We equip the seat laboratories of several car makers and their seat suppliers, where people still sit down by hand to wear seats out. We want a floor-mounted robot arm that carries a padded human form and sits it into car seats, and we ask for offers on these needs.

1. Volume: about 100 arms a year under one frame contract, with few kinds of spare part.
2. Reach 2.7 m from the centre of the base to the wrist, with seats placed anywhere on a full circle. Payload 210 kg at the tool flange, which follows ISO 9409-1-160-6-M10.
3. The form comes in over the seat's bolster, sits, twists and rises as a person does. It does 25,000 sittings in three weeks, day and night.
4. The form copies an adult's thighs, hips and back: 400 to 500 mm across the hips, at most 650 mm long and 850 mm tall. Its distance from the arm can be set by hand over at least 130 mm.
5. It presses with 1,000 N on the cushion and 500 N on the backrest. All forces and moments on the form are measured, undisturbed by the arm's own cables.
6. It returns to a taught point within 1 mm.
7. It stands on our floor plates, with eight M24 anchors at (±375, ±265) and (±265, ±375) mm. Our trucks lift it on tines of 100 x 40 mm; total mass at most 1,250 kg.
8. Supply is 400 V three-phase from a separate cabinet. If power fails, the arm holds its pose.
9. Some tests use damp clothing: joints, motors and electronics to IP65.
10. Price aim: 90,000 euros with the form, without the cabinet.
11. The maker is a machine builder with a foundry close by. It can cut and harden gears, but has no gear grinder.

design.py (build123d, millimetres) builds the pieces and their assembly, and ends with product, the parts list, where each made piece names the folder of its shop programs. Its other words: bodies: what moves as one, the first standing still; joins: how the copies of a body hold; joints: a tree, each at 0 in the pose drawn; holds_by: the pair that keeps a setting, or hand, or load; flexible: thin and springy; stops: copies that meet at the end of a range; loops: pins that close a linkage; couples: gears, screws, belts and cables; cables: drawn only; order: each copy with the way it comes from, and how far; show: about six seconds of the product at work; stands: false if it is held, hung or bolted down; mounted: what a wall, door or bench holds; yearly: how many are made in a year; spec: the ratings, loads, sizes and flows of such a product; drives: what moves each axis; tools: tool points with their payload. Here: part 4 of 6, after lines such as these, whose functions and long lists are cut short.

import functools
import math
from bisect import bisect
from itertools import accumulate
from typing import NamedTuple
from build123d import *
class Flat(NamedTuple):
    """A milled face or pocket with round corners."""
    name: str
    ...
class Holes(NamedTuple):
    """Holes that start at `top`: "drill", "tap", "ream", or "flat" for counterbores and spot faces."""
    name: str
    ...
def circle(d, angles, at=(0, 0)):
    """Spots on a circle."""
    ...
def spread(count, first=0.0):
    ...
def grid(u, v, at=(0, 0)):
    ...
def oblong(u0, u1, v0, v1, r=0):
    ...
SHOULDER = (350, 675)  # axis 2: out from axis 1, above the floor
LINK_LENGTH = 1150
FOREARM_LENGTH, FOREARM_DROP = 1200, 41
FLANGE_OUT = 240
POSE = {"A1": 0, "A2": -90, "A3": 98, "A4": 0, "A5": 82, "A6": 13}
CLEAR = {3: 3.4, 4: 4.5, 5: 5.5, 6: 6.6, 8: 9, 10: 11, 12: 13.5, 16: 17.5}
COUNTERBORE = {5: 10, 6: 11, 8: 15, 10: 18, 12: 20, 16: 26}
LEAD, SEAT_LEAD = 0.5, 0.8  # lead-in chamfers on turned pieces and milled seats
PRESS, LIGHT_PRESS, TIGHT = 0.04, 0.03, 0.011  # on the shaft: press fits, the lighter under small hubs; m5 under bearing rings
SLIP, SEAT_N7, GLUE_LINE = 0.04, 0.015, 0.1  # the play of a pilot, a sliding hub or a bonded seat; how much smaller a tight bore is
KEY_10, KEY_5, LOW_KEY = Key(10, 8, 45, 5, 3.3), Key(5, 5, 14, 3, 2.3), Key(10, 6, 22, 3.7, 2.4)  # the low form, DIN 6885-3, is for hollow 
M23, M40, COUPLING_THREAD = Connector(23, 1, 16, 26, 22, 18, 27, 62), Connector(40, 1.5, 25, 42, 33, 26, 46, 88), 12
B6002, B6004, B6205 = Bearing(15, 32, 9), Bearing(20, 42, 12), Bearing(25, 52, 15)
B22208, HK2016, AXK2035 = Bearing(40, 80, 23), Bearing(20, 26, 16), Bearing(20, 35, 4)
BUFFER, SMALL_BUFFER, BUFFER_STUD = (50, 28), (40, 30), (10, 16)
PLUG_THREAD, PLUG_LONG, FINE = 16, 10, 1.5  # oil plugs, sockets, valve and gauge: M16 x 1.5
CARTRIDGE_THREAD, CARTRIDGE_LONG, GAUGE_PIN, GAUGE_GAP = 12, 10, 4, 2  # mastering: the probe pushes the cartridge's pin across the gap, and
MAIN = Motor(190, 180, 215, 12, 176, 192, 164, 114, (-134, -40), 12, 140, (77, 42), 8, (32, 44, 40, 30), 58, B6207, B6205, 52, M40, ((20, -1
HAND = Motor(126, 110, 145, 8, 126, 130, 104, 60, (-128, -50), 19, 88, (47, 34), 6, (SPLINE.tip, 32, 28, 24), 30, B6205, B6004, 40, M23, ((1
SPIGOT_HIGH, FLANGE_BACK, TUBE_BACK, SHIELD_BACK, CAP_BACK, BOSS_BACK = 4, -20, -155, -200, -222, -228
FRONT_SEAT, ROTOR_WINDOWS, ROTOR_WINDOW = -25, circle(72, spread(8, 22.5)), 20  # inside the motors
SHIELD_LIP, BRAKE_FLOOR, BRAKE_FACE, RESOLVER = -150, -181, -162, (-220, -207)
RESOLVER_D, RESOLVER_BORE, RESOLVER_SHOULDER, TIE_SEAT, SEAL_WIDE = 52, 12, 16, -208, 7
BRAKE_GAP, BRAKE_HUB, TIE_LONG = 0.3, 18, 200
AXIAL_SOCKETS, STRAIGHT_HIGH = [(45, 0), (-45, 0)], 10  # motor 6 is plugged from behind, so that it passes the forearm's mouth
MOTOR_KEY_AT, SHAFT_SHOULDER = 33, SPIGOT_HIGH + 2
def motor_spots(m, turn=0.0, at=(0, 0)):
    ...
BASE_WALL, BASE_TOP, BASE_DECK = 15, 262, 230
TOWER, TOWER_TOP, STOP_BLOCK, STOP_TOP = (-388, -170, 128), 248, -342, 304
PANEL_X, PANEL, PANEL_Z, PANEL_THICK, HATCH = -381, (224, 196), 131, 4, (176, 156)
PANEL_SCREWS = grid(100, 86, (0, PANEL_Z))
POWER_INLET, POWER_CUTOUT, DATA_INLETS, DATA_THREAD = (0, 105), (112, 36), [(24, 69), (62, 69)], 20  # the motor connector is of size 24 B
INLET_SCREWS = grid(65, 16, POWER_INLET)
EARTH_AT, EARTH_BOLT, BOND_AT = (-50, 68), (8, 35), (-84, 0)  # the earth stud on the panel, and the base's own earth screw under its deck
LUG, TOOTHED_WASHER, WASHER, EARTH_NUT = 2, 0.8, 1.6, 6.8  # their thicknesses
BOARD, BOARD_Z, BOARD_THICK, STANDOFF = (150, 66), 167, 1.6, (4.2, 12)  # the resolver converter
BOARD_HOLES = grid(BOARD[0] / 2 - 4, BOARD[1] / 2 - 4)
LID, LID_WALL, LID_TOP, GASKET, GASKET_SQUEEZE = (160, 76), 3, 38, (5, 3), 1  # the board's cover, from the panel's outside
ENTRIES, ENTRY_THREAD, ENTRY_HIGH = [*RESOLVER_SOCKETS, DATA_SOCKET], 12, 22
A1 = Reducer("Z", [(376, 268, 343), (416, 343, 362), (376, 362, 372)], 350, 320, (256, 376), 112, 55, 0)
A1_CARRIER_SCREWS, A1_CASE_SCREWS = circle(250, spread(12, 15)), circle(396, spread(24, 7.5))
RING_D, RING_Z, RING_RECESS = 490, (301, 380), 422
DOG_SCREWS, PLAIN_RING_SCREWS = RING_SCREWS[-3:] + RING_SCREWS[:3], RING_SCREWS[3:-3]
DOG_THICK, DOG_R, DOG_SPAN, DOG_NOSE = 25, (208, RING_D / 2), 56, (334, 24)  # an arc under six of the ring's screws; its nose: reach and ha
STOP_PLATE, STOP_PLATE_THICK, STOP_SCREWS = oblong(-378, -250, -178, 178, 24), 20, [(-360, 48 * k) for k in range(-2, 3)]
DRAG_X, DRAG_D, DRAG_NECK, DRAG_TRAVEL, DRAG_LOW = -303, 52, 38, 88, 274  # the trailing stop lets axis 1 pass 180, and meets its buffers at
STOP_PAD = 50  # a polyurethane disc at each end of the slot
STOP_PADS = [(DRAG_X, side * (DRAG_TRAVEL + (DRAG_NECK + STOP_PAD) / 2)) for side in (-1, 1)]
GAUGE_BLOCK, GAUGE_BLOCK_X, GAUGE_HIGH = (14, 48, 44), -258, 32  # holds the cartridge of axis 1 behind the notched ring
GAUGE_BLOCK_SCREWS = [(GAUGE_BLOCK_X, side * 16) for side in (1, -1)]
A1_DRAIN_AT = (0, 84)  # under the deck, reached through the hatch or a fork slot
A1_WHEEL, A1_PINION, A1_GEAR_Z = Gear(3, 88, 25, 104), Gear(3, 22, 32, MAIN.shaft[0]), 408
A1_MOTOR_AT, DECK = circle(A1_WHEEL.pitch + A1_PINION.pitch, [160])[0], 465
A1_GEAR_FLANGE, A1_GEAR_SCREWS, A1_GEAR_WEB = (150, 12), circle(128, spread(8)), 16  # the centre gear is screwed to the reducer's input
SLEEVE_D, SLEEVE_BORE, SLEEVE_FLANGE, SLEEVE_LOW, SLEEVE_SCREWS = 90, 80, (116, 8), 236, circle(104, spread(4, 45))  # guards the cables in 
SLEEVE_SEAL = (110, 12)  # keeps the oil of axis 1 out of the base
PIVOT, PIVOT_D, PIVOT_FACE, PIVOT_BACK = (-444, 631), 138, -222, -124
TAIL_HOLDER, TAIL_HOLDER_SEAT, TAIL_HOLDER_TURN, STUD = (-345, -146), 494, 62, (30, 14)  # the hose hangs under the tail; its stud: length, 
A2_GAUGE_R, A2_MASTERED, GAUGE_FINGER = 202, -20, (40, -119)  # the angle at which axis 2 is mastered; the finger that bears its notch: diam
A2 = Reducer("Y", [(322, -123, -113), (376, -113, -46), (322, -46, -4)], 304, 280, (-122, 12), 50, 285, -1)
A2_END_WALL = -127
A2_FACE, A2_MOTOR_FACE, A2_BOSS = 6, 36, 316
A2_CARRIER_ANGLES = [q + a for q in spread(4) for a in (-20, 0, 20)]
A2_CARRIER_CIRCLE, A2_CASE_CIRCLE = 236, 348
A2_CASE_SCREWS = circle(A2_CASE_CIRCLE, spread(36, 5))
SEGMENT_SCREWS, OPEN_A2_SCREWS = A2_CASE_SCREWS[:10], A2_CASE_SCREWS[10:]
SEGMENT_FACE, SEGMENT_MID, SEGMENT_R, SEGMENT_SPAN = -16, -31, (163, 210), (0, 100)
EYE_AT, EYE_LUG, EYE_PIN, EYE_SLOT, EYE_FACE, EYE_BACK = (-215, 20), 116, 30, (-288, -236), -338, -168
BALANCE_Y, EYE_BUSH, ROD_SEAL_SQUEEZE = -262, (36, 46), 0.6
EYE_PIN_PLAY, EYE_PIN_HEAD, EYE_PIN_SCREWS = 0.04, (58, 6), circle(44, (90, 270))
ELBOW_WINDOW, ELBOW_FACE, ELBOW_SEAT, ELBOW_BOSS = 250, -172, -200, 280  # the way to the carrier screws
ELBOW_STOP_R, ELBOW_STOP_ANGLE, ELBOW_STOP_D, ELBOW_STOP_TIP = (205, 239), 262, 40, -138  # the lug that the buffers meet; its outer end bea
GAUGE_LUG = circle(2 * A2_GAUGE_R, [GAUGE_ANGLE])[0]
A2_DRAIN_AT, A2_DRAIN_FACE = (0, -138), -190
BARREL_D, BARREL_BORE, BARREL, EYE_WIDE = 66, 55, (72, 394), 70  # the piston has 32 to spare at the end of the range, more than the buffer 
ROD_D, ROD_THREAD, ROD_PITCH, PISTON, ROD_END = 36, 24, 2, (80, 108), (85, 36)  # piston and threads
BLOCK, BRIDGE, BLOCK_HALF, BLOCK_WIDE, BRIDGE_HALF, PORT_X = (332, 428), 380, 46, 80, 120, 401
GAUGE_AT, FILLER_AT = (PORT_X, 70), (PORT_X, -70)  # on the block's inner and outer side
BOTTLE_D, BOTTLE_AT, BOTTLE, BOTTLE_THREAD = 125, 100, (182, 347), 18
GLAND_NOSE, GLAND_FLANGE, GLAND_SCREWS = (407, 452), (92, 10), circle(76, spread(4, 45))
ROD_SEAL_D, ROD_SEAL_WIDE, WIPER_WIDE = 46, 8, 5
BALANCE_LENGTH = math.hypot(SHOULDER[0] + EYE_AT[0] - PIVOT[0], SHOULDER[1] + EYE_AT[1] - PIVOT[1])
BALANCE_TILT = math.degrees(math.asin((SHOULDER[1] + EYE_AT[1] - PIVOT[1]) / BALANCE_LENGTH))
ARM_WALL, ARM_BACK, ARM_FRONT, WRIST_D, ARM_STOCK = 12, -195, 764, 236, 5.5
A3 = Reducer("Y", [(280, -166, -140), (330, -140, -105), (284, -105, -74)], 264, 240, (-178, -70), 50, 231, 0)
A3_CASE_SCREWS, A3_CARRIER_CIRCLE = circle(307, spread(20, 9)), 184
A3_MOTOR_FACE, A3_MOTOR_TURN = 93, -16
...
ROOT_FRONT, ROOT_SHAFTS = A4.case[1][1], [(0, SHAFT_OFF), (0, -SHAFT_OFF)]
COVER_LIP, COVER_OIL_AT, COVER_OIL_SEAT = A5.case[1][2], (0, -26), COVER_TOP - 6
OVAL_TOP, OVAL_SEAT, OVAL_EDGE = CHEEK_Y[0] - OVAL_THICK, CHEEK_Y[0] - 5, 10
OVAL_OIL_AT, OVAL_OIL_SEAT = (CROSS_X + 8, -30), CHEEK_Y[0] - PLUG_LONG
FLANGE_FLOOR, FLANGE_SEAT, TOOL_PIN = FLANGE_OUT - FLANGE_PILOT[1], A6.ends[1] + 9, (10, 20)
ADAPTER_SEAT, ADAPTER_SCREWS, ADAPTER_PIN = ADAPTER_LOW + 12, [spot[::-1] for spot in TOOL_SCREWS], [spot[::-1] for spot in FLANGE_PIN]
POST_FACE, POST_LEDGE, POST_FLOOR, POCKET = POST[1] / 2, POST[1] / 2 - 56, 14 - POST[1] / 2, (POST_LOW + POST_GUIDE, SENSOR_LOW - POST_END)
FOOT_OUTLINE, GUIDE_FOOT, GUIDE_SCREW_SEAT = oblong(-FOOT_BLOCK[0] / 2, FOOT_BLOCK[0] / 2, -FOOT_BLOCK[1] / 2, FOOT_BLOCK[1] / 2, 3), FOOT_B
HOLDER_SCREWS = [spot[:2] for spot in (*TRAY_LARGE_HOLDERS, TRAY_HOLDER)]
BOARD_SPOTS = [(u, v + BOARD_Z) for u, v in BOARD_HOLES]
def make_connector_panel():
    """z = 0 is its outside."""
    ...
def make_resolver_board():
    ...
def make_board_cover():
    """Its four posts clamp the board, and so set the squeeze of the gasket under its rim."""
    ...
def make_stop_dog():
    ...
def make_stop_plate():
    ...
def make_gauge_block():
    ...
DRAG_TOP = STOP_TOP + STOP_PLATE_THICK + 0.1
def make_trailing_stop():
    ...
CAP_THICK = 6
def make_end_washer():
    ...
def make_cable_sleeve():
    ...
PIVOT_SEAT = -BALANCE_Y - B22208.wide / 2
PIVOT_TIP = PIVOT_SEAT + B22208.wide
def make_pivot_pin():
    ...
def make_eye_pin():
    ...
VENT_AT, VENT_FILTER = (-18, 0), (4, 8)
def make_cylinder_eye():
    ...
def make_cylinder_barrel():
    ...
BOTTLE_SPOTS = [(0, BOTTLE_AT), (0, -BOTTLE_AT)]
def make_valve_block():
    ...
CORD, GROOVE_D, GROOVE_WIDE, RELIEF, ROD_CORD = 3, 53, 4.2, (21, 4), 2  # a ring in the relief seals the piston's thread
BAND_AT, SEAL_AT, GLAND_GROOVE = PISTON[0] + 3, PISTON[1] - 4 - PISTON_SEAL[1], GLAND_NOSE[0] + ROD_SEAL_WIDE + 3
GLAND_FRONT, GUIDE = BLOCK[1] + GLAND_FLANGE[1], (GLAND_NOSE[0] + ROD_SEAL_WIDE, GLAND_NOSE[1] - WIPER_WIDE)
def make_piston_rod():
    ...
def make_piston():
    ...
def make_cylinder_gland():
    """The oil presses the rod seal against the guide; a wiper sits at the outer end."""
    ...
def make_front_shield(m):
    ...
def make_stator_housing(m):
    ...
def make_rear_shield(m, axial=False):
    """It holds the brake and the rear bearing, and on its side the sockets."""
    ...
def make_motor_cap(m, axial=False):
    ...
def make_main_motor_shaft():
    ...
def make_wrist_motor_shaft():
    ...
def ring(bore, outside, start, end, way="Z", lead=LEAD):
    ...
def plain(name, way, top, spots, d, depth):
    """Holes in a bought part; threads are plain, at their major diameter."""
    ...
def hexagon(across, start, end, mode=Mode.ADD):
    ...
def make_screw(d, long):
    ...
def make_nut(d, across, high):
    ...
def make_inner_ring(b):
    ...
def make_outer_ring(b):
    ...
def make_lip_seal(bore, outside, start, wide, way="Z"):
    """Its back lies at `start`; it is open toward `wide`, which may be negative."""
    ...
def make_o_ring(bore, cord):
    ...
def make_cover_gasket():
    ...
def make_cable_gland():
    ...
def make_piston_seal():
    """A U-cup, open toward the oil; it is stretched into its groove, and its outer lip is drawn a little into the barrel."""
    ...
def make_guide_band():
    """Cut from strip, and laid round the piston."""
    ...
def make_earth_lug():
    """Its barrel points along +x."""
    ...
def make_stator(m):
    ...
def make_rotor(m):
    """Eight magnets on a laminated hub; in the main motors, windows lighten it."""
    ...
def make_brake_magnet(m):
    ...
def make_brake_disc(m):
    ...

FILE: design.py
def make_angled_socket(c):
    """Screws in along -z, and points along +x."""
    with BuildPart() as socket:
        spin(stepped([(c.stem, -PLUG_LONG, 0), (c.body, 0, c.high + c.body / 2 + 1)], lead=1))
        spin(stepped([(c.thread + 1, 0, c.shoulder), (c.thread, c.shoulder, c.shoulder + COUPLING_THREAD)]), "X", (0, c.high))
    return socket.part


def make_straight_socket():
    return turned(stepped([(M23.stem, -PLUG_LONG, 0), (M23.body, 0, STRAIGHT_HIGH), (M23.thread, STRAIGHT_HIGH, STRAIGHT_HIGH + COUPLING_THREAD)]))


def make_plug(c):
    """Its coupling nut starts at z = 0."""
    steps = [(c.nut, 0, 20), (c.nut - 3, 20, c.long - 14), (c.nut - 7, c.long - 14, c.long)]
    return turned(stepped(steps, lead=1), [plain("Coupling nut", "-Z", 0, [(0, 0)], c.thread, COUPLING_THREAD + 2)])


JOURNAL = 5  # half the width of the bearing that keeps a reducer's input in its carrier
COLLAR = 3  # the shoulders of its main bearings


def journal(r, start, end, middle):
    """The steps of an input within its reducer."""
    return [(r.bore - 2, start, middle - JOURNAL), (r.bore + 2 * JOURNAL, middle - JOURNAL, middle + JOURNAL), (r.bore - 2, middle + JOURNAL, end)]


def reducer_bearings(r):
    """Where the two main bearings start, and their width."""
    start, end = max(r.case[0][1], r.ends[0]) + COLLAR + 1, min(r.case[-1][2], r.ends[1]) - COLLAR - 1
    wide = round((end - start) / 7)
    return (start + SEAL_WIDE * (r.sealed == 0), end - wide - SEAL_WIDE * (r.sealed != 0)), wide


def make_reducer_case(r, cuts):
    """Its ring of pins stands between the main bearings, and is their shoulder."""
    case, ((first, second), wide) = [(d - SLIP, a, b) for d, a, b in r.case], reducer_bearings(r)
    return turned(stepped(case, [(r.pins, case[0][1], first + wide), (r.pins - 2 * COLLAR, first + wide, second), (r.pins, second, case[-1][2])], 0.8), cuts, r.axis)


def make_walled_case(r, cuts, face, back, windows):
    """A case with an end wall, in which the input's tip runs; oil and the screwdriver pass through its windows."""
    with BuildPart() as case:
        add(make_reducer_case(r, cuts))
        spin(stepped([(r.pins + 12, *sorted((face, back)))]), r.axis)
        machine([plain("Windows", "+" + r.axis, max(face, back), windows, 22, abs(back - face))])
    return case.part


def make_reducer_carrier(r, cuts, spigot=()):
    """Both flanges, with the cranks and the two cycloid discs between them."""
    (first, second), wide = reducer_bearings(r)
    hub, collar, disc, middle = r.hub - SLIP, r.hub + 2 * COLLAR, r.pins - 2 * COLLAR - 1, (first + wide + second) / 2
    levels = [r.ends[0], first - COLLAR, first - 0.05, first + wide + 1, middle - 1, middle + 1, second - 1, second + wide + 0.05, second + wide + COLLAR, r.ends[1]]
    outside = list(zip((hub, collar, hub, disc, hub, disc, hub, collar, hub), levels, levels[1:]))
    low, high = sum(r.ends) / 2 - JOURNAL - 0.1, sum(r.ends) / 2 + JOURNAL + 0.1
    inside = [(r.bore, r.ends[0] + 4 * bool(spigot), low), (r.bore + 2 * JOURNAL + 0.1, low, high), (r.bore, high, r.ends[1])]
    if spigot:
        outside, inside = [(spigot[0] - SLIP, r.ends[0] - 4, r.ends[0]), *outside], [(spigot[1], r.ends[0] - 4, r.ends[0] + 4), *inside]
    return turned(stepped(outside, inside), cuts, r.axis)


def make_main_bearing(r):
    return ring(r.hub + 0.02, r.pins, 0, reducer_bearings(r)[1], r.axis)


def make_reducer_seal(r):
    """Its lip faces the oil."""
    face, wide = (r.case[-1][2], -SEAL_WIDE) if r.sealed else (r.case[0][1], SEAL_WIDE)
    return make_lip_seal(r.hub - SLIP, r.pins, face, wide, r.axis)


def flange_holes(r, spots, size):
    _, start, end = r.case[1]
    return [plain("Screws", "+" + r.axis, end, spots, CLEAR[size], end - start)]


def dowel_holes(way, face, spots):
    return plain("Dowels", way, face, spots, CARRIER_DOWEL[0], CARRIER_DOWEL[1] / 2 + 1)


A3_DRAIN_AT, A3_DRAIN_SEAT = (0, sum(A3.case[1][1:]) / 2), 1 - A3.case[1][0] / 2
CASE_HOLES = {
    "A1": flange_holes(A1, A1_CASE_SCREWS, 10), "A2": flange_holes(A2, A2_CASE_SCREWS, 12),
    "A3": [*flange_holes(A3, A3_CASE_SCREWS, 12), plain("Seat", "-Z", A3_DRAIN_SEAT - 1, [A3_DRAIN_AT], 23, 1), Holes("Thread", "-Z", A3_DRAIN_SEAT, [A3_DRAIN_AT], PLUG_THREAD, 37, "flat", FINE)],
    "A4": [*flange_holes(A4, WRIST_SCREWS, 10), *flange_holes(A4, ROOT_SCREWS, 8), gauge_slot(A4.case[2][0] / 2, 3, A4.case[2][2] - 16, A4.case[2][2] + 5)],
    "A5": [plain("Thread", "-Y", A5.case[1][1], A5_CASE_SCREWS, 8, 20), plain("Thread", "+Y", A5.case[1][2], COVER_SCREWS, 8, 20)],
    "A6": [*flange_holes(A6, A6_CASE_SCREWS, 8), gauge_slot(A6.case[1][0] / 2, 4, A6.case[1][2] - 16, A6.case[1][2] + 5)],
}
CARRIER_HOLES = {
    "A1": [plain("Thread", "-Z", A1.ends[0], A1_CARRIER_SCREWS, 16, 34), plain("Oil way", "-Z", A1.ends[0], [A1_DRAIN_AT], 14, A1.ends[1] - A1.ends[0])],
    "A2": [plain("Thread", "+Y", A2.ends[1], circle(A2_CARRIER_CIRCLE, A2_CARRIER_ANGLES), 16, 34)],
    "A3": [plain("Thread", "-Y", A3.ends[0], circle(A3_CARRIER_CIRCLE, spread(12, 15)), 16, 34)], "A4": [plain("Thread", "+X", A4.ends[1], NECK_SCREWS, 10, 22)],
    "A5": [plain("Counterbores", "+Y", A5.ends[1], A5_CARRIER_SCREWS, COUNTERBORE[12], A5.ends[1] - A5_SCREW_SEAT), plain("Screws", "+Y", A5_SCREW_SEAT, A5_CARRIER_SCREWS, CLEAR[12], A5_SCREW_SEAT - A5.ends[0]),
           dowel_holes("-Y", A5.ends[0], A5_DOWELS)],
    "A6": [plain("Thread", "+X", A6.ends[1], A6_CARRIER_SCREWS, 12, 22), dowel_holes("+X", A6.ends[1], A6_DOWELS)],
}
A4_GEAR_FACE, LARGE_KEY_AT = A4_WHEEL_X + A4_WHEEL.wide, LARGE_HUB[1] - LOW_KEY.long / 2 - 1
INPUT_HOLES = {"A1": [plain("Thread", "+Z", A1_GEAR_Z, A1_GEAR_SCREWS, 8, A1_GEAR_FLANGE[1])], "A4": [plain("Thread", "-Z", A4_GEAR_FACE, A4_GEAR_SCREWS, 6, A4_GEAR_FLANGE[1])]}


def make_a1_input():
    (flange, thick), top = A1_GEAR_FLANGE, A1_GEAR_Z + A1_GEAR_WEB
    steps = [*journal(A1, 290, A1_GEAR_Z - thick, sum(A1.ends) / 2), (flange, A1_GEAR_Z - thick, A1_GEAR_Z), (A1_WHEEL.bore - SLIP, A1_GEAR_Z, top)]
    return turned(stepped(steps, [(SLEEVE_D + 2, 290, top)]), INPUT_HOLES["A1"])


def make_input_gear(r, motor_face):
    """Takes a main motor's shaft, and reaches through the carrier to its crank gears."""
    with BuildPart() as gear:
        spin(stepped(journal(r, 10, motor_face - r.ends[0] - 8 * (r is A3), motor_face - sum(r.ends) / 2)))
        if r is A3:
            groove(32, MAIN.out + 10, motor_face + 28)  # a waist, where the drive shaft of axis 4 and the conduit pass
        machine([plain("Socket", "-Z", 10, [(0, 0)], MAIN.shaft[0] + 0.06, MAIN.out - 8)])
        keyway(KEY_10, MAIN.shaft[0], 9, MAIN.out + 1)
    return gear.part


def make_a4_input():
    (flange, thick), start = A4_GEAR_FLANGE, A4_GEAR_FACE - A4_GEAR_WEB
    steps = [(A4_WHEEL.bore - SLIP, start, A4_GEAR_FACE), (flange, A4_GEAR_FACE, A4_GEAR_FACE + thick), *journal(A4, A4_GEAR_FACE + thick, -262, sum(A4.ends) / 2)]
    return turned(stepped(steps, [(44, start, -262)]), INPUT_HOLES["A4"])


def make_a5_input():
    steps = [(LARGE_BEVEL.bore + PRESS, 32, LARGE_HUB[1]), (44, LARGE_HUB[1], 59.5), *journal(A5, 59.5, A5.case[1][2] - 1, sum(A5.ends) / 2)]
    return turned(stepped(steps), [keyseat(LOW_KEY, LARGE_BEVEL.bore, LARGE_KEY_AT)])


def make_a6_input():
    steps = [(SMALL_BEVEL.bore + LIGHT_PRESS, CROSS_SHAFT[0], SMALL_HUB[1]), *journal(A6, SMALL_HUB[1], 104, sum(A6.ends) / 2 - CROSS_X)]
    return turned(stepped(steps), [keyseat(KEY_5, SMALL_BEVEL.bore, SMALL_KEY_AT)])


def make_bevel_gear(gear, hub, key):
    """One of a mitre pair: its apex at the origin, its hub toward +z, a tooth on +x. The large gear is dished for the small one, whose hub ends in a land for a bearing's ring."""
    m, r, bore, (hub, back) = gear.module, gear.pitch / 2, gear.bore / 2, hub
    near = 1 - gear.wide / (r * math.sqrt(2))
    at = lambda high, across=0.0: Vector(r + high * m / math.sqrt(2), across * m, r - high * m / math.sqrt(2))
    flank = [(-1.4, 0.92), (-0.6, 0.87), (0, 0.72), (0.5, 0.52), (1, 0.27)]  # height and half thickness, in modules
    outline = [at(h, t) for h, t in flank] + [at(h, -t) for h, t in flank[::-1]]
    tooth = Solid.make_loft([Wire.make_polygon([p * k for p in outline]) for k in (near + 0.005, 0.995)], ruled=True)
    root, land = at(-1.25), -TUBE_FRONT - AXK2035.wide
    toe = root * near
    front, rear = ((bore, toe.Z + toe.X - bore), [(hub / 2, back, -LEAD)]) if gear is LARGE_BEVEL else ((bore, toe.Z, -LEAD), [(hub / 2, land), (bore + 2, land), (bore + 2, back)])
    with BuildPart() as bevel:
        spin([front, (toe.X, toe.Z), (root.X, root.Z), (hub / 2, root.Z + root.X - hub / 2), *rear, (bore, back, -LEAD)])
        add([tooth.rotate(Axis.Z, a) for a in spread(gear.teeth)])
        keyway(key, gear.bore, front[1] + 4 if gear is LARGE_BEVEL else 0, back + 1)
    return bevel.part


def make_buffer(size):
    d, high = size
    return turned([(0, -BUFFER_STUD[1]), (BUFFER_STUD[0] / 2, -BUFFER_STUD[1], -LEAD), (BUFFER_STUD[0] / 2, 0), (d / 2, 0), (d / 2, high, 3), (0, high)])


def make_oil_plug():
    """With its sealing ring under the head."""
    with BuildPart() as plug:
        spin(stepped([(PLUG_THREAD, -PLUG_LONG, 0), (21, 0, 4.5)]))
        hexagon(8, -3, 4.5, CUT)
    return plug.part


def make_gauge_cartridge(reach):
    """With its cap on, and its sprung pin drawn back to `reach` below the seat."""
    with BuildPart() as cartridge:
        spin(stepped([(GAUGE_PIN, -reach, -CARTRIDGE_LONG), (CARTRIDGE_THREAD, -CARTRIDGE_LONG, 0), (14, 0, 16)], lead=1))
        hexagon(16, 0, 6)
    return cartridge.part


def make_accumulator():
    (start, end), r, face = BOTTLE, BOTTLE_D / 2, BRIDGE
    return turned([(0, start - 12), (15, start - 12, -2), (15, start), (r - 11, start + 8, 26), (r, start + 46, 30), (r, end - 46, 30), (r - 11, end - 8, 26), (19, end), (19, face, -1),
                   (BOTTLE_THREAD / 2, face), (BOTTLE_THREAD / 2, face + 12, -1), (0, face + 12)])


def make_pressure_gauge():
    with BuildPart() as gauge:
        spin(stepped([(PLUG_THREAD, -PLUG_LONG, 0), (14, 0, 10), (50, 10, 34)], lead=1))
        hexagon(22, 0, 8)
    return gauge.part


def make_filling_valve():
    with BuildPart() as valve:
        spin(stepped([(PLUG_THREAD, -PLUG_LONG, 0), (14, 0, 10), (19, 10, 28)], lead=1))
        hexagon(22, 0, 8)
    return valve.part


def make_rod_end():
    """Its eye lies at the origin, about y; its shank runs toward -x."""
    with BuildPart() as end:
        spin(stepped([(84, -15, 15)], lead=2), "Y")
        spin(stepped([(42, -ROD_END[0], -44), (28, -44, -25)], lead=1), "X")
        spin(stepped([(44, -EYE_BUSH[1] / 2, EYE_BUSH[1] / 2)]), "Y")
        machine([plain("Eye", "+Y", EYE_BUSH[1] / 2, [(0, 0)], EYE_BUSH[0], EYE_BUSH[1]), plain("Thread", "-X", -ROD_END[0], [(0, 0)], ROD_THREAD, ROD_END[1] + 3)])
    return end.part


SENSOR_SEAT = ADAPTER_LOW - 16


def make_force_sensor():
    with BuildPart() as sensor:
        spin(stepped([(SENSOR_PILOT - SLIP, SENSOR_LOW - 4, SENSOR_LOW), (SENSOR_D - 8, SENSOR_LOW, SENSOR_LOW + 12), (SENSOR_D, SENSOR_LOW + 12, ADAPTER_LOW), (SENSOR_PILOT - SLIP, ADAPTER_LOW, ADAPTER_LOW + 5)]))
        spin(stepped([(16, SENSOR_D / 2 - 4, SENSOR_D / 2 + 18)]), "Y", (0, SENSOR_SEAT - 6))
        machine([plain("Counterbores", "-Z", SENSOR_LOW, SENSOR_SCREWS, 15, SENSOR_SEAT - SENSOR_LOW), plain("Screws", "-Z", SENSOR_SEAT, SENSOR_SCREWS, 9, ADAPTER_LOW - SENSOR_SEAT),
                 plain("Thread", "-Z", SENSOR_LOW, POST_SCREWS, 10, 20)])
    return sensor.part


BOX_BACK = POST_FACE + POST_COVER
BOX_SEAT, BOX_LOW = BOX_BACK + 15, BOX_Z - BOX[2] / 2


def make_sensor_box():
    wide, deep, high = BOX
    with BuildPart() as box:
        slab(cornered(oblong(-wide / 2, wide / 2, BOX_LOW, BOX_LOW + high, 6)), "Y", BOX_BACK, BOX_BACK + deep)
        for x in (-15, 15):
            spin(stepped([(16, BOX_LOW - 16, BOX_LOW + 2)], lead=1), "Z", (x, BOX_BACK + deep / 2))
        machine([Flat("Front foil", "+Y", BOX_BACK + deep - 1.5, BOX_BACK + deep, (50, 96), (0, BOX_Z + 12), 3), Flat("Display", "+Y", BOX_BACK + deep - 3, BOX_BACK + deep, (42, 20), (0, BOX_Z + 42), 1),
                 plain("Keys", "+Y", BOX_BACK + deep, grid(11, 11, (0, BOX_Z - 10)), 13, 2.5), plain("Counterbores", "+Y", BOX_BACK + deep, BOX_SCREWS, 8, BOX_BACK + deep - BOX_SEAT),
                 plain("Screws", "+Y", BOX_SEAT, BOX_SCREWS, CLEAR[4], BOX_SEAT - BOX_BACK)])
    return box.part


def make_hose_holder():
    """Stands on z = 0; the hose runs through it along x."""
    r = HOSE_D / 2 + 9
    with BuildPart() as holder:
        slab(lobed([(-r + 2, 2, 2), (r - 2, 2, 2), (0, HOLDER_HIGH, r)]), "X", -HOLDER_WIDE / 2, HOLDER_WIDE / 2)
        machine([plain("Hose", "+X", HOLDER_WIDE / 2, [(0, HOLDER_HIGH)], HOSE_D + 1, HOLDER_WIDE), plain("Thread", "-Z", 0, [(0, 0)], 8, 18)])
    return holder.part


def make_hose_fitting():
    """The hose turns in it; the lead is gripped."""
    with BuildPart() as fitting:
        spin(stepped([(FITTING_THREAD, -12, 0), (34, 0, FITTING_HIGH)], lead=1))
        hexagon(36, 0, 8)
        machine([plain("Hose", "+Z", FITTING_HIGH, [(0, 0)], HOSE_D + 0.5, 26), plain("Lead", "-Z", -12, [(0, 0)], 6.5, FITTING_HIGH)])
    return fitting.part


def make_large_hose_holder():
    """A ring on a post."""
    with BuildPart() as holder:
        spin(stepped([(24, 0, LARGE_HOLDER_HIGH - LARGE_HOSE_D / 2)]))
        spin(stepped([(LARGE_HOSE_D + 18, -HOLDER_WIDE / 2, HOLDER_WIDE / 2)], lead=2), "X", (0, LARGE_HOLDER_HIGH))
        machine([plain("Hose", "+X", HOLDER_WIDE / 2, [(0, LARGE_HOLDER_HIGH)], LARGE_HOSE_D + 1, HOLDER_WIDE), plain("Thread", "-Z", 0, [(0, 0)], 8, 18)])
    return holder.part


def make_motor_connector():
    """Its flange lies on z = 0; the contacts stand toward +z, through the panel."""
    w, h = POWER_CUTOUT
    with BuildPart() as connector:
        slab(cornered(oblong(-71, 71, -22, 22, 5)), "Z", -5, 0)
        slab(cornered(oblong(-w / 2 - 3, w / 2 + 3, -h / 2 - 3, h / 2 + 3, 5)), "Z", -30, -5)
        slab(cornered(oblong(1 - w / 2, w / 2 - 1, 1 - h / 2, h / 2 - 1, 3)), "Z", 0, 16)
        machine([Flat("Socket", "-Z", -12, -30, (w - 6, h), r=3), plain("Screws", "-Z", -5, [(u - POWER_INLET[0], v - POWER_INLET[1]) for u, v in INLET_SCREWS], CLEAR[4], 5)])
    return connector.part


def make_data_connector():
    return turned(stepped([(23, -26, -4), (26, -4, 0), (DATA_THREAD, 0, 16)]), [plain("Socket", "-Z", -26, [(0, 0)], 18, 14)])


# ---------------------------------------------------------------- frames of the links

BASE = Rot(0, 0, -90)
COLUMN = BASE * Rot(0, 0, POSE["A1"])
LINK = COLUMN * Pos(SHOULDER[0], 0, SHOULDER[1]) * Rot(0, POSE["A2"] + 90, 0)
HUB2 = COLUMN * Pos(SHOULDER[0], 0, SHOULDER[1])
ARM = LINK * Pos(0, 0, LINK_LENGTH) * Rot(0, POSE["A3"] - 90, 0)
HUB3 = LINK * Pos(0, 0, LINK_LENGTH)
ROOT = ARM * Pos(FOREARM_LENGTH, 0, -FOREARM_DROP)
NECK = ROOT * Rot(POSE["A4"], 0, 0)
SWING = NECK * Rot(0, POSE["A5"], 0)
FLANGE = SWING * Rot(POSE["A6"], 0, 0)
TOOL = FLANGE * Pos(FLANGE_OUT, 0, 0) * Rot(0, -90, 0)
FOOT_BLOCK_AT, BACK = TOOL * Pos(0, 0, FOOT_BLOCK_LOW), TOOL * place("+X", STAY_X)

BALANCE = COLUMN * Pos(PIVOT[0], BALANCE_Y, PIVOT[1]) * Rot(0, -BALANCE_TILT, 0)
BARREL_AXIS = BALANCE * place("+X")
PANEL_AT = BASE * place("+X", PANEL_X - PANEL_THICK)
LID_AT = PANEL_AT * Pos(0, BOARD_Z)
BOARD_AT = LID_AT * Pos(0, 0, STANDOFF[1])
CASES = {"A1": COLUMN, "A2": LINK, "A3": ARM, "A4": ROOT, "A5": SWING, "A6": SWING}
CARRIERS = {"A1": BASE, "A2": HUB2, "A3": HUB3, "A4": NECK, "A5": NECK, "A6": FLANGE}
REDUCERS = {"A1": A1, "A2": A2, "A3": A3, "A4": A4, "A5": A5, "A6": A6}
SIZES = {"A1": MAIN, "A2": MAIN, "A3": MAIN, "A4": HAND, "A5": HAND, "A6": HAND}
MOTORS = {
    "A1": COLUMN * place("-Z", DECK, A1_MOTOR_AT, 180), "A2": COLUMN * place("-Y", A2_MOTOR_FACE, SHOULDER, 180), "A3": ARM * place("-Y", A3_MOTOR_FACE, turn=180 + A3_MOTOR_TURN),
    "A4": ARM * place("+X", ARM_BACK, REAR_MOTORS[0]), "A5": ARM * place("+X", ARM_BACK, REAR_MOTORS[1]), "A6": ROOT * place("+X", ROOT_BACK),
}
SOCKET_TURN = {"A1": (90, 90), "A2": (90, 90), "A3": (0, -50), "A4": (90, 90), "A5": (90, 90)}  # power and resolver; at 90 the plug points to the flange


def spot_on(frame, x=0.0, y=0.0, z=0.0):
    return (frame * Pos(x, y, z)).position


def toward(frame, way):
    return spot_on(frame, *point(way, sign(way))) - frame.position


def between(a, gear_a, b, gear_b):
    """The pitch point of two spur gears on parallel axes."""
    gap = b.position - a.position
    gap -= toward(a, "Z") * gap.dot(toward(a, "Z"))
    return a.position + gap * (gear_a.teeth / (gear_a.teeth + gear_b.teeth))


def spur_mate(driver, gear, follower, mate):
    return meshed(driver, gear, follower, mate, between(driver, gear, follower, mate))


def bevel_mate(driver, follower, gear):
    return meshed(driver, gear, follower, gear, driver.position + (toward(driver, "Z") + toward(follower, "Z")) * gear.pitch / 2)


def flipped(frame):
    return frame * Rot(180, 0, 0)


# Each shaft is turned so that its teeth mesh.
A1_INPUT = spur_mate(flipped(MOTORS["A1"]), A1_PINION, COLUMN, A1_WHEEL)
A4_INPUT = A5_TUBE_AT = A6_SHAFT_AT = ROOT * place("+X")
PINIONS = [spur_mate(A4_INPUT, wheel, ROOT * place("+X", 0, at), pinion) for wheel, pinion, at in zip((A4_WHEEL, A5_WHEEL), (HAND_PINION, A5_PINION), ROOT_SHAFTS)]
A5_INPUT = bevel_mate(flipped(A5_TUBE_AT), NECK * place("+Y"), LARGE_BEVEL)
FIRST_CROSS = bevel_mate(flipped(A6_SHAFT_AT), SWING * place("-Y"), SMALL_BEVEL)
IDLER_AXIS = spur_mate(FIRST_CROSS, CROSS_GEAR, SWING * place("-Y", 0, IDLER_AT), IDLER)
CROSSES = [FIRST_CROSS, spur_mate(IDLER_AXIS, IDLER, SWING * place("-Y", 0, CROSS_AT[1]), CROSS_GEAR)]
A6_INPUT = bevel_mate(CROSSES[1], SWING * place("+X", CROSS_X), SMALL_BEVEL)
ROTORS = {**MOTORS, "A4": PINIONS[0] * Pos(0, 0, ARM_BACK - FOREARM_LENGTH), "A5": PINIONS[1] * Pos(0, 0, ARM_BACK - FOREARM_LENGTH)}
MAINS, HANDS = ["A1", "A2", "A3"], ["A4", "A5", "A6"]
TRUNNIONS = [SWING * place("-Y", 0, at) for at in CROSS_AT]
SOCKETS_AT = {(a, k): MOTORS[a] * place("+X", SIZES[a].flats / 2, SIZES[a].sockets[k], turns[k]) for a, turns in SOCKET_TURN.items() for k in (0, 1)}
SOCKETS_AT |= {("A6", k): MOTORS["A6"] * place("-Z", CAP_BACK, spot) for k, spot in enumerate(AXIAL_SOCKETS)}
CONNECTORS = {(a, k): M23 if k else SIZES[a].power for a, k in SOCKETS_AT}
PLUGS_AT = {(a, k): SOCKETS_AT[a, k] * (place("+X", c.shoulder, (0, c.high)) if a in SOCKET_TURN else Pos(0, 0, STRAIGHT_HIGH)) for (a, k), c in CONNECTORS.items()}
LARGE_PLUGS, SMALL_PLUGS = ([key for key, c in CONNECTORS.items() if c is size] for size in (M40, M23))
*UNDER_TRAY, HOLDER = [ARM * place("+Z", ARM_TOP, (x, y), turn) * Rot(180, 0, 0) for x, y, turn in (*TRAY_LARGE_HOLDERS, TRAY_HOLDER)]
FITTING, CONDUIT = TOOL * Pos(*FITTING_AT, ADAPTER_LOW), ARM * place("+X", 0, ARM_AXIS)
LARGE_HOLDERS = [*UNDER_TRAY, COLUMN * place("-Z", TAIL_HOLDER_SEAT, TAIL_HOLDER, TAIL_HOLDER_TURN)]
STAYS = [FOOT_BLOCK_AT * Pos(STAY_X, side * STAY_Y) for side in (1, -1)]
STOP_NUTS = [TOOL * Pos(0, 0, z) for z in (FOOT_BLOCK_TOP, POCKET[0] + GUIDE_STROKE, POCKET[0] + GUIDE_STROKE + STOP_NUT)]
COUPLINGS = [*[end for at in PINIONS for end in (at * Pos(0, 0, SHAFT_ENDS[0]), flipped(at * Pos(0, 0, SHAFT_ENDS[1])))], ROTORS["A6"] * Pos(0, 0, SHAFT_SHOULDER + END_PLAY)]
# Each earth terminal, from the bare metal outward. The cabinet's lead goes between the two washers outside the panel.
EARTH_INSIDE, EARTH_OUTSIDE, BOND = PANEL_AT * Pos(*EARTH_AT, PANEL_THICK), PANEL_AT * place("-Z", 0, EARTH_AT), BASE * place("-Z", BASE_DECK, BOND_AT, -90)
LUGS = [EARTH_INSIDE * place("+Z", TOOTHED_WASHER, turn=-15), EARTH_INSIDE * place("+Z", TOOTHED_WASHER + LUG, turn=25), BOND * Pos(0, 0, TOOTHED_WASHER)]
WASHERS = [*[at * Pos(0, 0, LUG) for at in LUGS[1:]], *[EARTH_OUTSIDE * Pos(0, 0, TOOTHED_WASHER + EARTH_NUT + k * WASHER) for k in (0, 1)]]
EARTH_NUTS = [EARTH_OUTSIDE * Pos(0, 0, TOOTHED_WASHER), WASHERS[-1] * Pos(0, 0, WASHER)]


def keyed(frame, key, d, level):
    return frame * Pos(d / 2 - key.in_shaft, 0, level)


# each key: where it lies, and the body that it turns with
KEYS_10 = [(keyed(ROTORS[a], KEY_10, MAIN.shaft[0], MOTOR_KEY_AT), f"{a} rotor") for a in MAINS]
LOW_KEYS = [*[(keyed(A5_TUBE_AT, LOW_KEY, A5_WHEEL.bore, level), "A5 tube") for level in TUBE_KEYS_AT], (keyed(A5_INPUT, LOW_KEY, LARGE_BEVEL.bore, LARGE_KEY_AT), "A5 input")]
KEYS_5 = [
    (keyed(A6_SHAFT_AT, KEY_5, B6002.bore, -SMALL_KEY_AT), "A6 rotor"), *[(keyed(at, KEY_5, B6002.bore, level), f"cross shaft {k}") for k, at in enumerate(CROSSES, 1) for level in CROSS_KEYS_AT],
    (keyed(A6_INPUT, KEY_5, B6002.bore, SMALL_KEY_AT), "A6 input"),
]
KEYS = {"Key 10": KEYS_10, "Low key": LOW_KEYS, "Key 5": KEYS_5}


class Screws(NamedTuple):
    """One size of socket screw, and its patterns: (body, frame, the side of the heads, level under the heads, spots).

    All are class 10.9 and torqued. Except on the earth terminals, they are fitted with thread locker, which also seals those that reach the oil.
    """
    d: int
    long: int
    patterns: list


MOTOR_BODY = {"A1": "column", "A2": "column", "A3": "arm", "A4": "arm", "A5": "arm", "A6": "arm"}
SCREWS = {
    "A1 carrier screw": Screws(16, 55, [("base", BASE, "-Z", BASE_DECK, A1_CARRIER_SCREWS)]),
    "A1 case screw": Screws(10, 35, [("column", COLUMN, "+Z", A1.case[1][2], A1_CASE_SCREWS)]),
    "Ring screw": Screws(16, 110, [("column", COLUMN, "-Z", RING_Z[0], PLAIN_RING_SCREWS)]),
    "Dog screw": Screws(16, 130, [("column", COLUMN, "-Z", RING_Z[0] - DOG_THICK, DOG_SCREWS)]),
    "Stop screw": Screws(16, 45, [("base", BASE, "+Z", STOP_TOP + STOP_PLATE_THICK, STOP_SCREWS)]),
    "Gauge block screw": Screws(6, 55, [("base", BASE, "+Z", STOP_TOP + STOP_PLATE_THICK + GAUGE_BLOCK[2], GAUGE_BLOCK_SCREWS)]),
    "Centre gear screw": Screws(8, 25, [("A1 input", A1_INPUT, "+Z", A1_GEAR_Z + A1_GEAR_WEB, A1_GEAR_SCREWS)]),
    "End screw": Screws(12, 25, [("trailing stop", BASE, "+Z", DRAG_TOP + CAP_THICK, [(DRAG_X, 0)]), ("column", COLUMN, "-Y", -PIVOT_TIP - CAP_THICK, [PIVOT]),
                                 ("A1 rotor", ROTORS["A1"], "+Z", MAIN.out + CAP_THICK, [(0, 0)])]),
    "Panel screw": Screws(6, 12, [("base", PANEL_AT, "-Z", 0, PANEL_SCREWS)]),
    "Earth bolt": Screws(*EARTH_BOLT, [("base", WASHERS[0], "+Z", WASHER, [(0, 0)])]),
    "Bond screw": Screws(8, 16, [("base", WASHERS[1], "+Z", WASHER, [(0, 0)])]),
    "Connector screw": Screws(4, 10, [("base", PANEL_AT, "-Z", -5, INLET_SCREWS)]),
    "Board screw": Screws(3, 30, [("base", LID_AT, "+Z", LID_TOP, BOARD_HOLES)]),
    "Sleeve screw": Screws(5, 16, [("column", COLUMN, "+Z", DECK + SLEEVE_FLANGE[1], SLEEVE_SCREWS)]),
    "A2 carrier screw": Screws(16, 50, [("column", COLUMN, "+Y", A2_MOTOR_FACE, A2_COLUMN_SCREWS)]),
    "A2 case screw": Screws(12, 90, [("link", LINK, "+Y", A2.case[1][2], OPEN_A2_SCREWS)]),
    "Segment screw": Screws(12, 120, [("link", LINK, "+Y", SEGMENT_FACE, SEGMENT_SCREWS)]),
    "Keeper screw": Screws(6, 16, [("link", LINK * place("-Y", 0, EYE_AT), "+Z", EYE_PIN_HEAD[1] - EYE_FACE, EYE_PIN_SCREWS)]),
    "A3 carrier screw": Screws(16, 50, [("link", LINK, "-Y", ELBOW_SEAT, A3_LINK_SCREWS)]),
    "A3 case screw": Screws(12, 60, [("arm", ARM, "-Y", A3.case[1][1], A3_CASE_SCREWS)]),
    "Main motor screw": Screws(12, 40, [(MOTOR_BODY[a], MOTORS[a], "-Z", FLANGE_BACK, motor_spots(MAIN)) for a in MAINS]),
    "Wrist motor screw": Screws(8, 35, [("arm", MOTORS[a], "-Z", FLANGE_BACK, motor_spots(HAND)) for a in HANDS]),
    "Wrist screw": Screws(10, 180, [("arm", ROOT, "+X", A4.case[1][2], WRIST_SCREWS)]),
    "Root screw": Screws(8, 50, [("arm", ROOT, "+X", A4.case[1][2], ROOT_SCREWS)]),
    "A4 wheel screw": Screws(6, 16, [("A4 input", A4_INPUT, "-Z", A4_GEAR_FACE - A4_GEAR_WEB, A4_GEAR_SCREWS)]),
    "Neck screw": Screws(10, 35, [("neck", NECK, "+X", NECK_SEAT, NECK_SCREWS)]),
    "A5 carrier screw": Screws(12, 70, [("neck", NECK, "+Y", A5_SCREW_SEAT, A5_CARRIER_SCREWS)]),
    "Drum screw": Screws(8, 30, [("swing", SWING, "-Y", DRUM_SEAT, A5_CASE_SCREWS), ("swing", SWING, "+Y", COVER_SEAT, COVER_SCREWS)]),
    "Cheek screw": Screws(5, 16, [*[("swing", at, "+Z", TRUNNION[-1][2], TRUNNION_SCREWS) for at in TRUNNIONS], ("swing", SWING, "-Y", OVAL_SEAT, OVAL_SCREWS)]),
    "A6 case screw": Screws(8, 40, [("swing", SWING, "+X", A6.case[1][2], A6_CASE_SCREWS)]),
    "Flange screw": Screws(12, 25, [("tool", FLANGE, "+X", FLANGE_SEAT, A6_CARRIER_SCREWS)]),
    "Adapter screw": Screws(10, 30, [("tool", TOOL, "-Z", ADAPTER_SEAT, ADAPTER_SCREWS)]),
    "Sensor screw": Screws(8, 30, [("tool", TOOL, "-Z", SENSOR_SEAT, SENSOR_SCREWS)]),
    "Tool column screw": Screws(10, 35, [("tool", TOOL, "-Z", SENSOR_LOW - POST_END, POST_SCREWS)]),
    "Column cover screw": Screws(6, 16, [("tool", TOOL, "+Y", BOX_BACK, POST_COVER_SCREWS)]),
    "Hose bracket screw": Screws(6, 16, [("tool", TOOL, "-Z", ADAPTER_LOW - BRACKET_THICK, BRACKET_SCREWS)]),
    "Box screw": Screws(4, 20, [("tool", TOOL, "+Y", BOX_SEAT, BOX_SCREWS)]),
    "Foot screw": Screws(8, 60, [("form", FOOT_BLOCK_AT, "+Z", FOOT_BLOCK[2], FOOT_SCREWS)]),
    "Guide rod screw": Screws(12, 45, [("form", FOOT_BLOCK_AT, "-Z", GUIDE_SCREW_SEAT, GUIDE_SPOTS)]),
    "Clamp screw": Screws(*CLAMP_SCREW, [("tool", TOOL, "-Y", (GUIDE_PLAY - GUIDE_D) / 2 - CLAMP_SCREW[1], CLAMP_SPOTS)]),
    "Tray screw": Screws(8, 16, [("arm", ARM, "+Z", ARM_TOP + TRAY_THICK, TRAY_SCREWS)]),
    "Bracket screw": Screws(8, 20, [("arm", ARM, "+Z", ARM_TOP + TRAY_THICK, HOLDER_SCREWS), ("form", BACK, "-Z", -STAY_THICK, BACK_STAY_SPOTS), ("form", FOOT_BLOCK_AT, "+Z", STAY_THICK, SEAT_STAY_SPOTS)]),
    "Gland screw": Screws(8, 25, [("cylinder", BARREL_AXIS, "+Z", GLAND_FRONT, GLAND_SCREWS)]),
}


def screws(name):
    size = SCREWS[name]
    return [frame * place(way, level, spot) * make_screw(size.d, size.long) for _, frame, way, level, spots in size.patterns for spot in spots]


def main_bearings(a):
    r = REDUCERS[a]
    return copies(make_main_bearing(r), [CASES[a] * Pos(point(r.axis, level)) for level in reducer_bearings(r)[0]])


def copies(piece, places):
    return [at * piece for at in places]


def each(frames, axes, z=0.0):
    return [frames[a] * Pos(0, 0, z) for a in axes]


MAIN_REAR, HAND_REAR = BRAKE_FLOOR - MAIN.rear.wide, BRAKE_FLOOR - HAND.rear.wide
PINION_BEARINGS = [at * Pos(0, 0, level) for at in PINIONS for level in (ROOT_BACK, ROOT_WALL - B6004.wide)]
TUBE_BEARINGS = [A5_TUBE_AT * Pos(0, 0, level) for level in TUBE_SEATS]
CROSS_BEARINGS = [at * Pos(0, 0, level) for at in TRUNNIONS for level in CROSS_SEATS]
SUPPORT_BEARING, PIVOT_AXIS = TRUNNIONS[0] * Pos(0, 0, TRUNNION[0][1]), COLUMN * place("-Y", 0, PIVOT)
IDLER_PIN_AT = SWING * place("-Y", 0, IDLER_AT)
IDLER_BEARINGS = [IDLER_AXIS * Pos(0, 0, CROSS_GEAR_Y + k * B6002.wide) for k in (0, 1)]
CIRCLIPS = [*[at * place("-Z", ROOT_BACK) for at in PINIONS], A6_SHAFT_AT * place("-Z", THRUST_WASHER[0])]
WRIST_PINS = [ROOT * place("+X", ROOT_BACK - DOWEL[1] / 2, at) for at in WRIST_DOWELS]  # the diamond pin's lands stand across the line between the two
CARRIER_DOWELS = [frame * place("+" + r.axis, face - CARRIER_DOWEL[1] / 2, at) for frame, r, face, spots in ((NECK, A5, A5.ends[0], A5_DOWELS), (FLANGE, A6, A6.ends[1], A6_DOWELS)) for at in spots]
# Each gear room is filled with a measured quantity through its upper plug, and drained through the lower one, with the axes turned to suit.
OIL_PLUGS = {
    "A1 filler": ("column", COLUMN * place("+Z", DECK, A1_OIL_AT)), "A1 drain": ("base", BASE * place("-Z", BASE_DECK, A1_DRAIN_AT)),
    "A2 filler": ("link", LINK * place("-Y", A2_OIL_SEAT, A2_OIL_AT)), "A2 drain": ("link", LINK * place("-Y", A2_DRAIN_FACE, A2_DRAIN_AT)),
    "A3 filler": ("link", LINK * place("-Y", ELBOW_SEAT, ELBOW)), "A3 drain": ("arm", ARM * place("-Z", A3_DRAIN_SEAT, A3_DRAIN_AT)),
    "root filler": ("arm", ROOT * place("+Z", ROOT_OIL_SEAT, ROOT_OIL_AT)), "root drain": ("arm", ROOT * place("-Z", -ROOT_OIL_SEAT, ROOT_OIL_AT)),
    "swing filler": ("swing", SWING * place("+Y", COVER_OIL_SEAT, COVER_OIL_AT)), "swing drain": ("swing", SWING * place("-Y", OVAL_OIL_SEAT, OVAL_OIL_AT)),
    "upper port": ("cylinder", BALANCE * place("+Z", BRIDGE_HALF, (PORT_X, 0))), "lower port": ("cylinder", BALANCE * place("-Z", -BRIDGE_HALF, (PORT_X, 0))),
}
GAUGE_BLOCK_AT, GAUGE_BLOCK_FACE = BASE * Pos(GAUGE_BLOCK_X, 0, STOP_TOP + STOP_PLATE_THICK), GAUGE_BLOCK_X - GAUGE_BLOCK[0] / 2
CARTRIDGES = {"A1": GAUGE_BLOCK_AT * place("-X", -GAUGE_BLOCK[0] / 2, (0, GAUGE_HIGH)), "A2": LINK * place("-Y", GAUGE_SEAT, GAUGE_LUG), "A3": ARM * place("+Y", ARM_GAUGE_SEAT, ARM_GAUGE_AT)}
PIN_REACH = {"A1": -RING_D / 2 - GAUGE_BLOCK_FACE - GAUGE_GAP, "A2": GAUGE_FINGER[1] - GAUGE_SEAT - GAUGE_GAP, "A3": ARM_GAUGE_SEAT - ELBOW_STOP_TIP - GAUGE_GAP}
SHOULDER_BUFFERS, ARM_BUFFERS = [LINK * place(*horn) for horn in HORNS], [ARM * place(*buffer) for buffer in ELBOW_BUFFERS]
WRIST_PADS = [SWING * Rot(0, -angle, 0) * place(seat.way, seat.floor, seat.at) for angle, seat in PAD_SEATS.items()]

if __name__ == "__main__":
    assembly = Compound(children=[
        COLUMN * make_rotating_column(),  # Rotating column-1
        COLUMN * make_cable_sleeve(),  # Cable sleeve-1
        BASE * make_lip_seal(SLEEVE_D - SLIP, SLEEVE_SEAL[0], A1.ends[0] - SLEEVE_SEAL[1], SLEEVE_SEAL[1]),  # Sleeve seal-1
        A1_INPUT * Pos(0, 0, A1_GEAR_Z) * make_a1_centre_gear(),  # A1 centre gear-1
        flipped(ROTORS["A1"] * Pos(0, 0, MAIN.out)) * make_a1_pinion(),  # A1 pinion-1
        COLUMN * Pos(0, 0, RING_Z[0] - DOG_THICK) * make_stop_dog(),  # Stop dog-1
        LARGE_HOLDERS[2] * Pos(0, 0, STUD[0] - STUD[1]) * ring(0, 8, -STUD[0], 0),  # Holder stud-1
        PANEL_AT * make_connector_panel(),  # Connector panel-1
        PANEL_AT * Pos(*POWER_INLET) * make_motor_connector(),  # Motor connector-1
        *copies(make_data_connector(), [PANEL_AT * Pos(*at) for at in DATA_INLETS]),  # Data connector
        *copies(make_nut(DATA_THREAD, 24, 4), [PANEL_AT * Pos(*at, PANEL_THICK) for at in DATA_INLETS]),  # Connector nut
        *copies(ring(CLEAR[8] - 0.6, 15, 0, TOOTHED_WASHER, lead=0), [EARTH_INSIDE, BOND, EARTH_OUTSIDE]),  # Toothed washer
        *copies(make_earth_lug(), LUGS),  # Earth lug
        *copies(ring(CLEAR[8] - 0.6, 16, 0, WASHER, lead=0), WASHERS),  # Earth washer
        *copies(make_nut(EARTH_BOLT[0], 13, EARTH_NUT), EARTH_NUTS),  # Earth nut
        *copies(ring(3, STANDOFF[0], 0, STANDOFF[1], lead=0), [PANEL_AT * Pos(*at) for at in BOARD_SPOTS]),  # Standoff
        BOARD_AT * make_resolver_board(),  # Resolver board-1
        LID_AT * make_cover_gasket(),  # Cover gasket-1
        LID_AT * make_board_cover(),  # Board cover-1
        *copies(make_cable_gland(), [LID_AT * Pos(*at, LID_TOP) for at in ENTRIES]),  # Cable gland
        *copies(make_nut(ENTRY_THREAD, 15, 3), [LID_AT * Pos(*at, LID_TOP - LID_WALL - 3) for at in ENTRIES]),  # Gland nut
        BASE * Pos(0, 0, STOP_TOP) * make_stop_plate(),  # Stop plate-1
        *copies(ring(0, STOP_PAD - GLUE_LINE, 0, STOP_PLATE_THICK), [BASE * Pos(*at, STOP_TOP) for at in STOP_PADS]),  # Stop pad
        GAUGE_BLOCK_AT * make_gauge_block(),  # Gauge block-1
        BASE * Pos(DRAG_X, 0, 0) * make_trailing_stop(),  # Trailing stop-1
        *copies(make_end_washer(), [BASE * Pos(DRAG_X, 0, DRAG_TOP), PIVOT_AXIS * Pos(0, 0, PIVOT_TIP), ROTORS["A1"] * Pos(0, 0, MAIN.out)]),  # End washer

        *copies(make_oil_plug(), [at for _, at in OIL_PLUGS.values()]),  # Oil plug
        CARTRIDGES["A1"] * make_gauge_cartridge(PIN_REACH["A1"]),  # A1 gauge cartridge-1
        CARTRIDGES["A2"] * make_gauge_cartridge(PIN_REACH["A2"]),  # A2 gauge cartridge-1
        CARTRIDGES["A3"] * make_gauge_cartridge(PIN_REACH["A3"]),  # A3 gauge cartridge-1

        PIVOT_AXIS * make_pivot_pin(),  # Pivot pin-1
        PIVOT_AXIS * Pos(0, 0, PIVOT_SEAT) * make_inner_ring(B22208),  # Pivot bearing inner-1
        PIVOT_AXIS * Pos(0, 0, PIVOT_SEAT) * make_outer_ring(B22208),  # Pivot bearing outer-1
        BALANCE * make_cylinder_eye(),  # Cylinder eye-1
        BALANCE * place("+X", BARREL[0] + 3, VENT_AT) * ring(0, VENT_FILTER[0] + LIGHT_PRESS, -VENT_FILTER[1], 0),  # Vent filter-1
        BARREL_AXIS * make_cylinder_barrel(),  # Cylinder barrel-1
        BALANCE * make_valve_block(),  # Valve block-1
        BARREL_AXIS * make_cylinder_gland(),  # Cylinder gland-1
        BARREL_AXIS * place("-Z", GUIDE[0]) * make_lip_seal(ROD_D - 2 * ROD_SEAL_SQUEEZE, ROD_SEAL_D, 0, ROD_SEAL_WIDE),  # Rod seal-1
        BARREL_AXIS * make_lip_seal(ROD_D - ROD_SEAL_SQUEEZE, ROD_SEAL_D, GUIDE[1], WIPER_WIDE),  # Rod wiper-1
        BARREL_AXIS * Pos(0, 0, PISTON[1] - RELIEF[1] / 2) * make_o_ring(RELIEF[0], ROD_CORD),  # Thread O-ring-1
        BARREL_AXIS * Pos(0, 0, GLAND_GROOVE + GROOVE_WIDE / 2) * make_o_ring(GROOVE_D, CORD),  # O-ring-1
        BARREL_AXIS * Pos(0, 0, SEAL_AT) * make_piston_seal(),  # Piston seal-1
        BARREL_AXIS * Pos(0, 0, BAND_AT) * make_guide_band(),  # Guide band-1
        BARREL_AXIS * make_piston(),  # Piston-1
        BARREL_AXIS * make_piston_rod(),  # Piston rod-1
        BALANCE * Pos(BALANCE_LENGTH, 0, 0) * make_rod_end(),  # Rod end-1
        BALANCE * Pos(BALANCE_LENGTH, 0, 0) * ring(EYE_PIN + 0.02, EYE_BUSH[0] + PRESS, -EYE_BUSH[1] / 2, EYE_BUSH[1] / 2, "Y"),  # Rod end bush-1
        LINK * place("-Y", 0, EYE_AT) * make_eye_pin(),  # Eye pin-1
        *copies(make_accumulator(), [BALANCE * place("+X", 0, at) for at in BOTTLE_SPOTS]),  # Accumulator
        BALANCE * place("+Y", BLOCK_WIDE / 2, GAUGE_AT) * make_pressure_gauge(),  # Pressure gauge-1
        BALANCE * place("-Y", -BLOCK_WIDE / 2, FILLER_AT) * make_filling_valve(),  # Filling valve-1

        CASES["A1"] * make_reducer_case(A1, CASE_HOLES["A1"]),  # A1 reducer case-1
        CARRIERS["A1"] * make_reducer_carrier(A1, CARRIER_HOLES["A1"]),  # A1 reducer carrier-1
        *main_bearings("A1"),  # A1 main bearing
        CASES["A1"] * make_reducer_seal(A1),  # A1 oil seal-1
        A1_INPUT * make_a1_input(),  # A1 reducer input-1
        CASES["A2"] * make_walled_case(A2, CASE_HOLES["A2"], A2.case[0][1], A2_END_WALL, circle(A2_CARRIER_CIRCLE, spread(6))),  # A2 reducer case-1
        CARRIERS["A2"] * make_reducer_carrier(A2, CARRIER_HOLES["A2"]),  # A2 reducer carrier-1
        *main_bearings("A2"),  # A2 main bearing
        CASES["A2"] * make_reducer_seal(A2),  # A2 oil seal-1
        ROTORS["A2"] * make_input_gear(A2, A2_MOTOR_FACE),  # A2 reducer input-1
        CASES["A3"] * make_reducer_case(A3, CASE_HOLES["A3"]),  # A3 reducer case-1
        CARRIERS["A3"] * make_reducer_carrier(A3, CARRIER_HOLES["A3"]),  # A3 reducer carrier-1
        *main_bearings("A3"),  # A3 main bearing
        CASES["A3"] * make_reducer_seal(A3),  # A3 oil seal-1
        ROTORS["A3"] * make_input_gear(A3, A3_MOTOR_FACE),  # A3 reducer input-1
        CASES["A4"] * make_reducer_case(A4, CASE_HOLES["A4"]),  # A4 reducer case-1
        CARRIERS["A4"] * make_reducer_carrier(A4, CARRIER_HOLES["A4"]),  # A4 reducer carrier-1
        *main_bearings("A4"),  # A4 main bearing
        CASES["A4"] * make_reducer_seal(A4),  # A4 oil seal-1
        A4_INPUT * make_a4_input(),  # A4 reducer input-1
        CASES["A5"] * make_walled_case(A5, CASE_HOLES["A5"], A5.case[1][2], DRUM_Y[1], A5_WINDOWS),  # A5 reducer case-1
        CARRIERS["A5"] * make_reducer_carrier(A5, CARRIER_HOLES["A5"], (HEAD_BORE, 54)),  # A5 reducer carrier-1
        *main_bearings("A5"),  # A5 main bearing
        CASES["A5"] * make_reducer_seal(A5),  # A5 oil seal-1
        A5_INPUT * make_a5_input(),  # A5 reducer input-1
        CASES["A6"] * make_reducer_case(A6, CASE_HOLES["A6"]),  # A6 reducer case-1
        CARRIERS["A6"] * make_reducer_carrier(A6, CARRIER_HOLES["A6"]),  # A6 reducer carrier-1
        *main_bearings("A6"),  # A6 main bearing
        CASES["A6"] * make_reducer_seal(A6),  # A6 oil seal-1
        A6_INPUT * make_a6_input(),  # A6 reducer input-1

        *copies(make_front_shield(MAIN), each(MOTORS, MAINS)),  # Main front shield
        *copies(make_stator_housing(MAIN), each(MOTORS, MAINS)),  # Main stator housing
        *copies(make_rear_shield(MAIN), each(MOTORS, MAINS)),  # Main rear shield
        *copies(make_motor_cap(MAIN), each(MOTORS, MAINS)),  # Main motor cap
        *copies(make_main_motor_shaft(), each(ROTORS, MAINS)),  # Main motor shaft
        *copies(make_stator(MAIN), each(MOTORS, MAINS)),  # Main stator
        *copies(make_rotor(MAIN), each(ROTORS, MAINS)),  # Main rotor
        *copies(make_brake_magnet(MAIN), each(MOTORS, MAINS)),  # Main brake magnet
        *copies(make_brake_disc(MAIN), each(ROTORS, MAINS)),  # Main brake disc
        *copies(make_inner_ring(MAIN.front), each(ROTORS, MAINS, FRONT_SEAT)),  # Main front bearing inner
        *copies(make_outer_ring(MAIN.front), each(MOTORS, MAINS, FRONT_SEAT)),  # Main front bearing outer
        *copies(make_inner_ring(MAIN.rear), each(ROTORS, MAINS, MAIN_REAR)),  # Main rear bearing inner
        *copies(make_outer_ring(MAIN.rear), each(MOTORS, MAINS, MAIN_REAR)),  # Main rear bearing outer
        *copies(make_lip_seal(MAIN.front.bore, MAIN.seal, SPIGOT_HIGH - SEAL_WIDE, SEAL_WIDE), each(MOTORS, MAINS)),  # Main shaft seal
        *copies(ring(29, RESOLVER_D, *RESOLVER), each(MOTORS, MAINS)),  # Main resolver stator
        *copies(ring(RESOLVER_BORE, 28, RESOLVER[0] + 1, RESOLVER[1]), each(ROTORS, MAINS)),  # Main resolver rotor
        *copies(make_screw(MAIN.tie_screw, TIE_LONG), [MOTORS[a] * place("-Z", TIE_SEAT, at) for a in MAINS for at in grid(*MAIN.tie)]),  # Main tie screw
        *copies(make_front_shield(HAND), each(MOTORS, HANDS)),  # Wrist front shield
        *copies(make_stator_housing(HAND), each(MOTORS, HANDS)),  # Wrist stator housing
        *copies(make_rear_shield(HAND), each(MOTORS, HANDS[:2])),  # Wrist rear shield
        MOTORS["A6"] * make_rear_shield(HAND, axial=True),  # Inner rear shield-1
        *copies(make_motor_cap(HAND), each(MOTORS, HANDS[:2])),  # Wrist motor cap
        MOTORS["A6"] * make_motor_cap(HAND, axial=True),  # Inner motor cap-1
        *copies(make_wrist_motor_shaft(), each(ROTORS, HANDS)),  # Wrist motor shaft
        *copies(make_stator(HAND), each(MOTORS, HANDS)),  # Wrist stator
        *copies(make_rotor(HAND), each(ROTORS, HANDS)),  # Wrist rotor
        *copies(make_brake_magnet(HAND), each(MOTORS, HANDS)),  # Wrist brake magnet
        *copies(make_brake_disc(HAND), each(ROTORS, HANDS)),  # Wrist brake disc
        *copies(make_inner_ring(HAND.front), each(ROTORS, HANDS, FRONT_SEAT)),  # Wrist front bearing inner
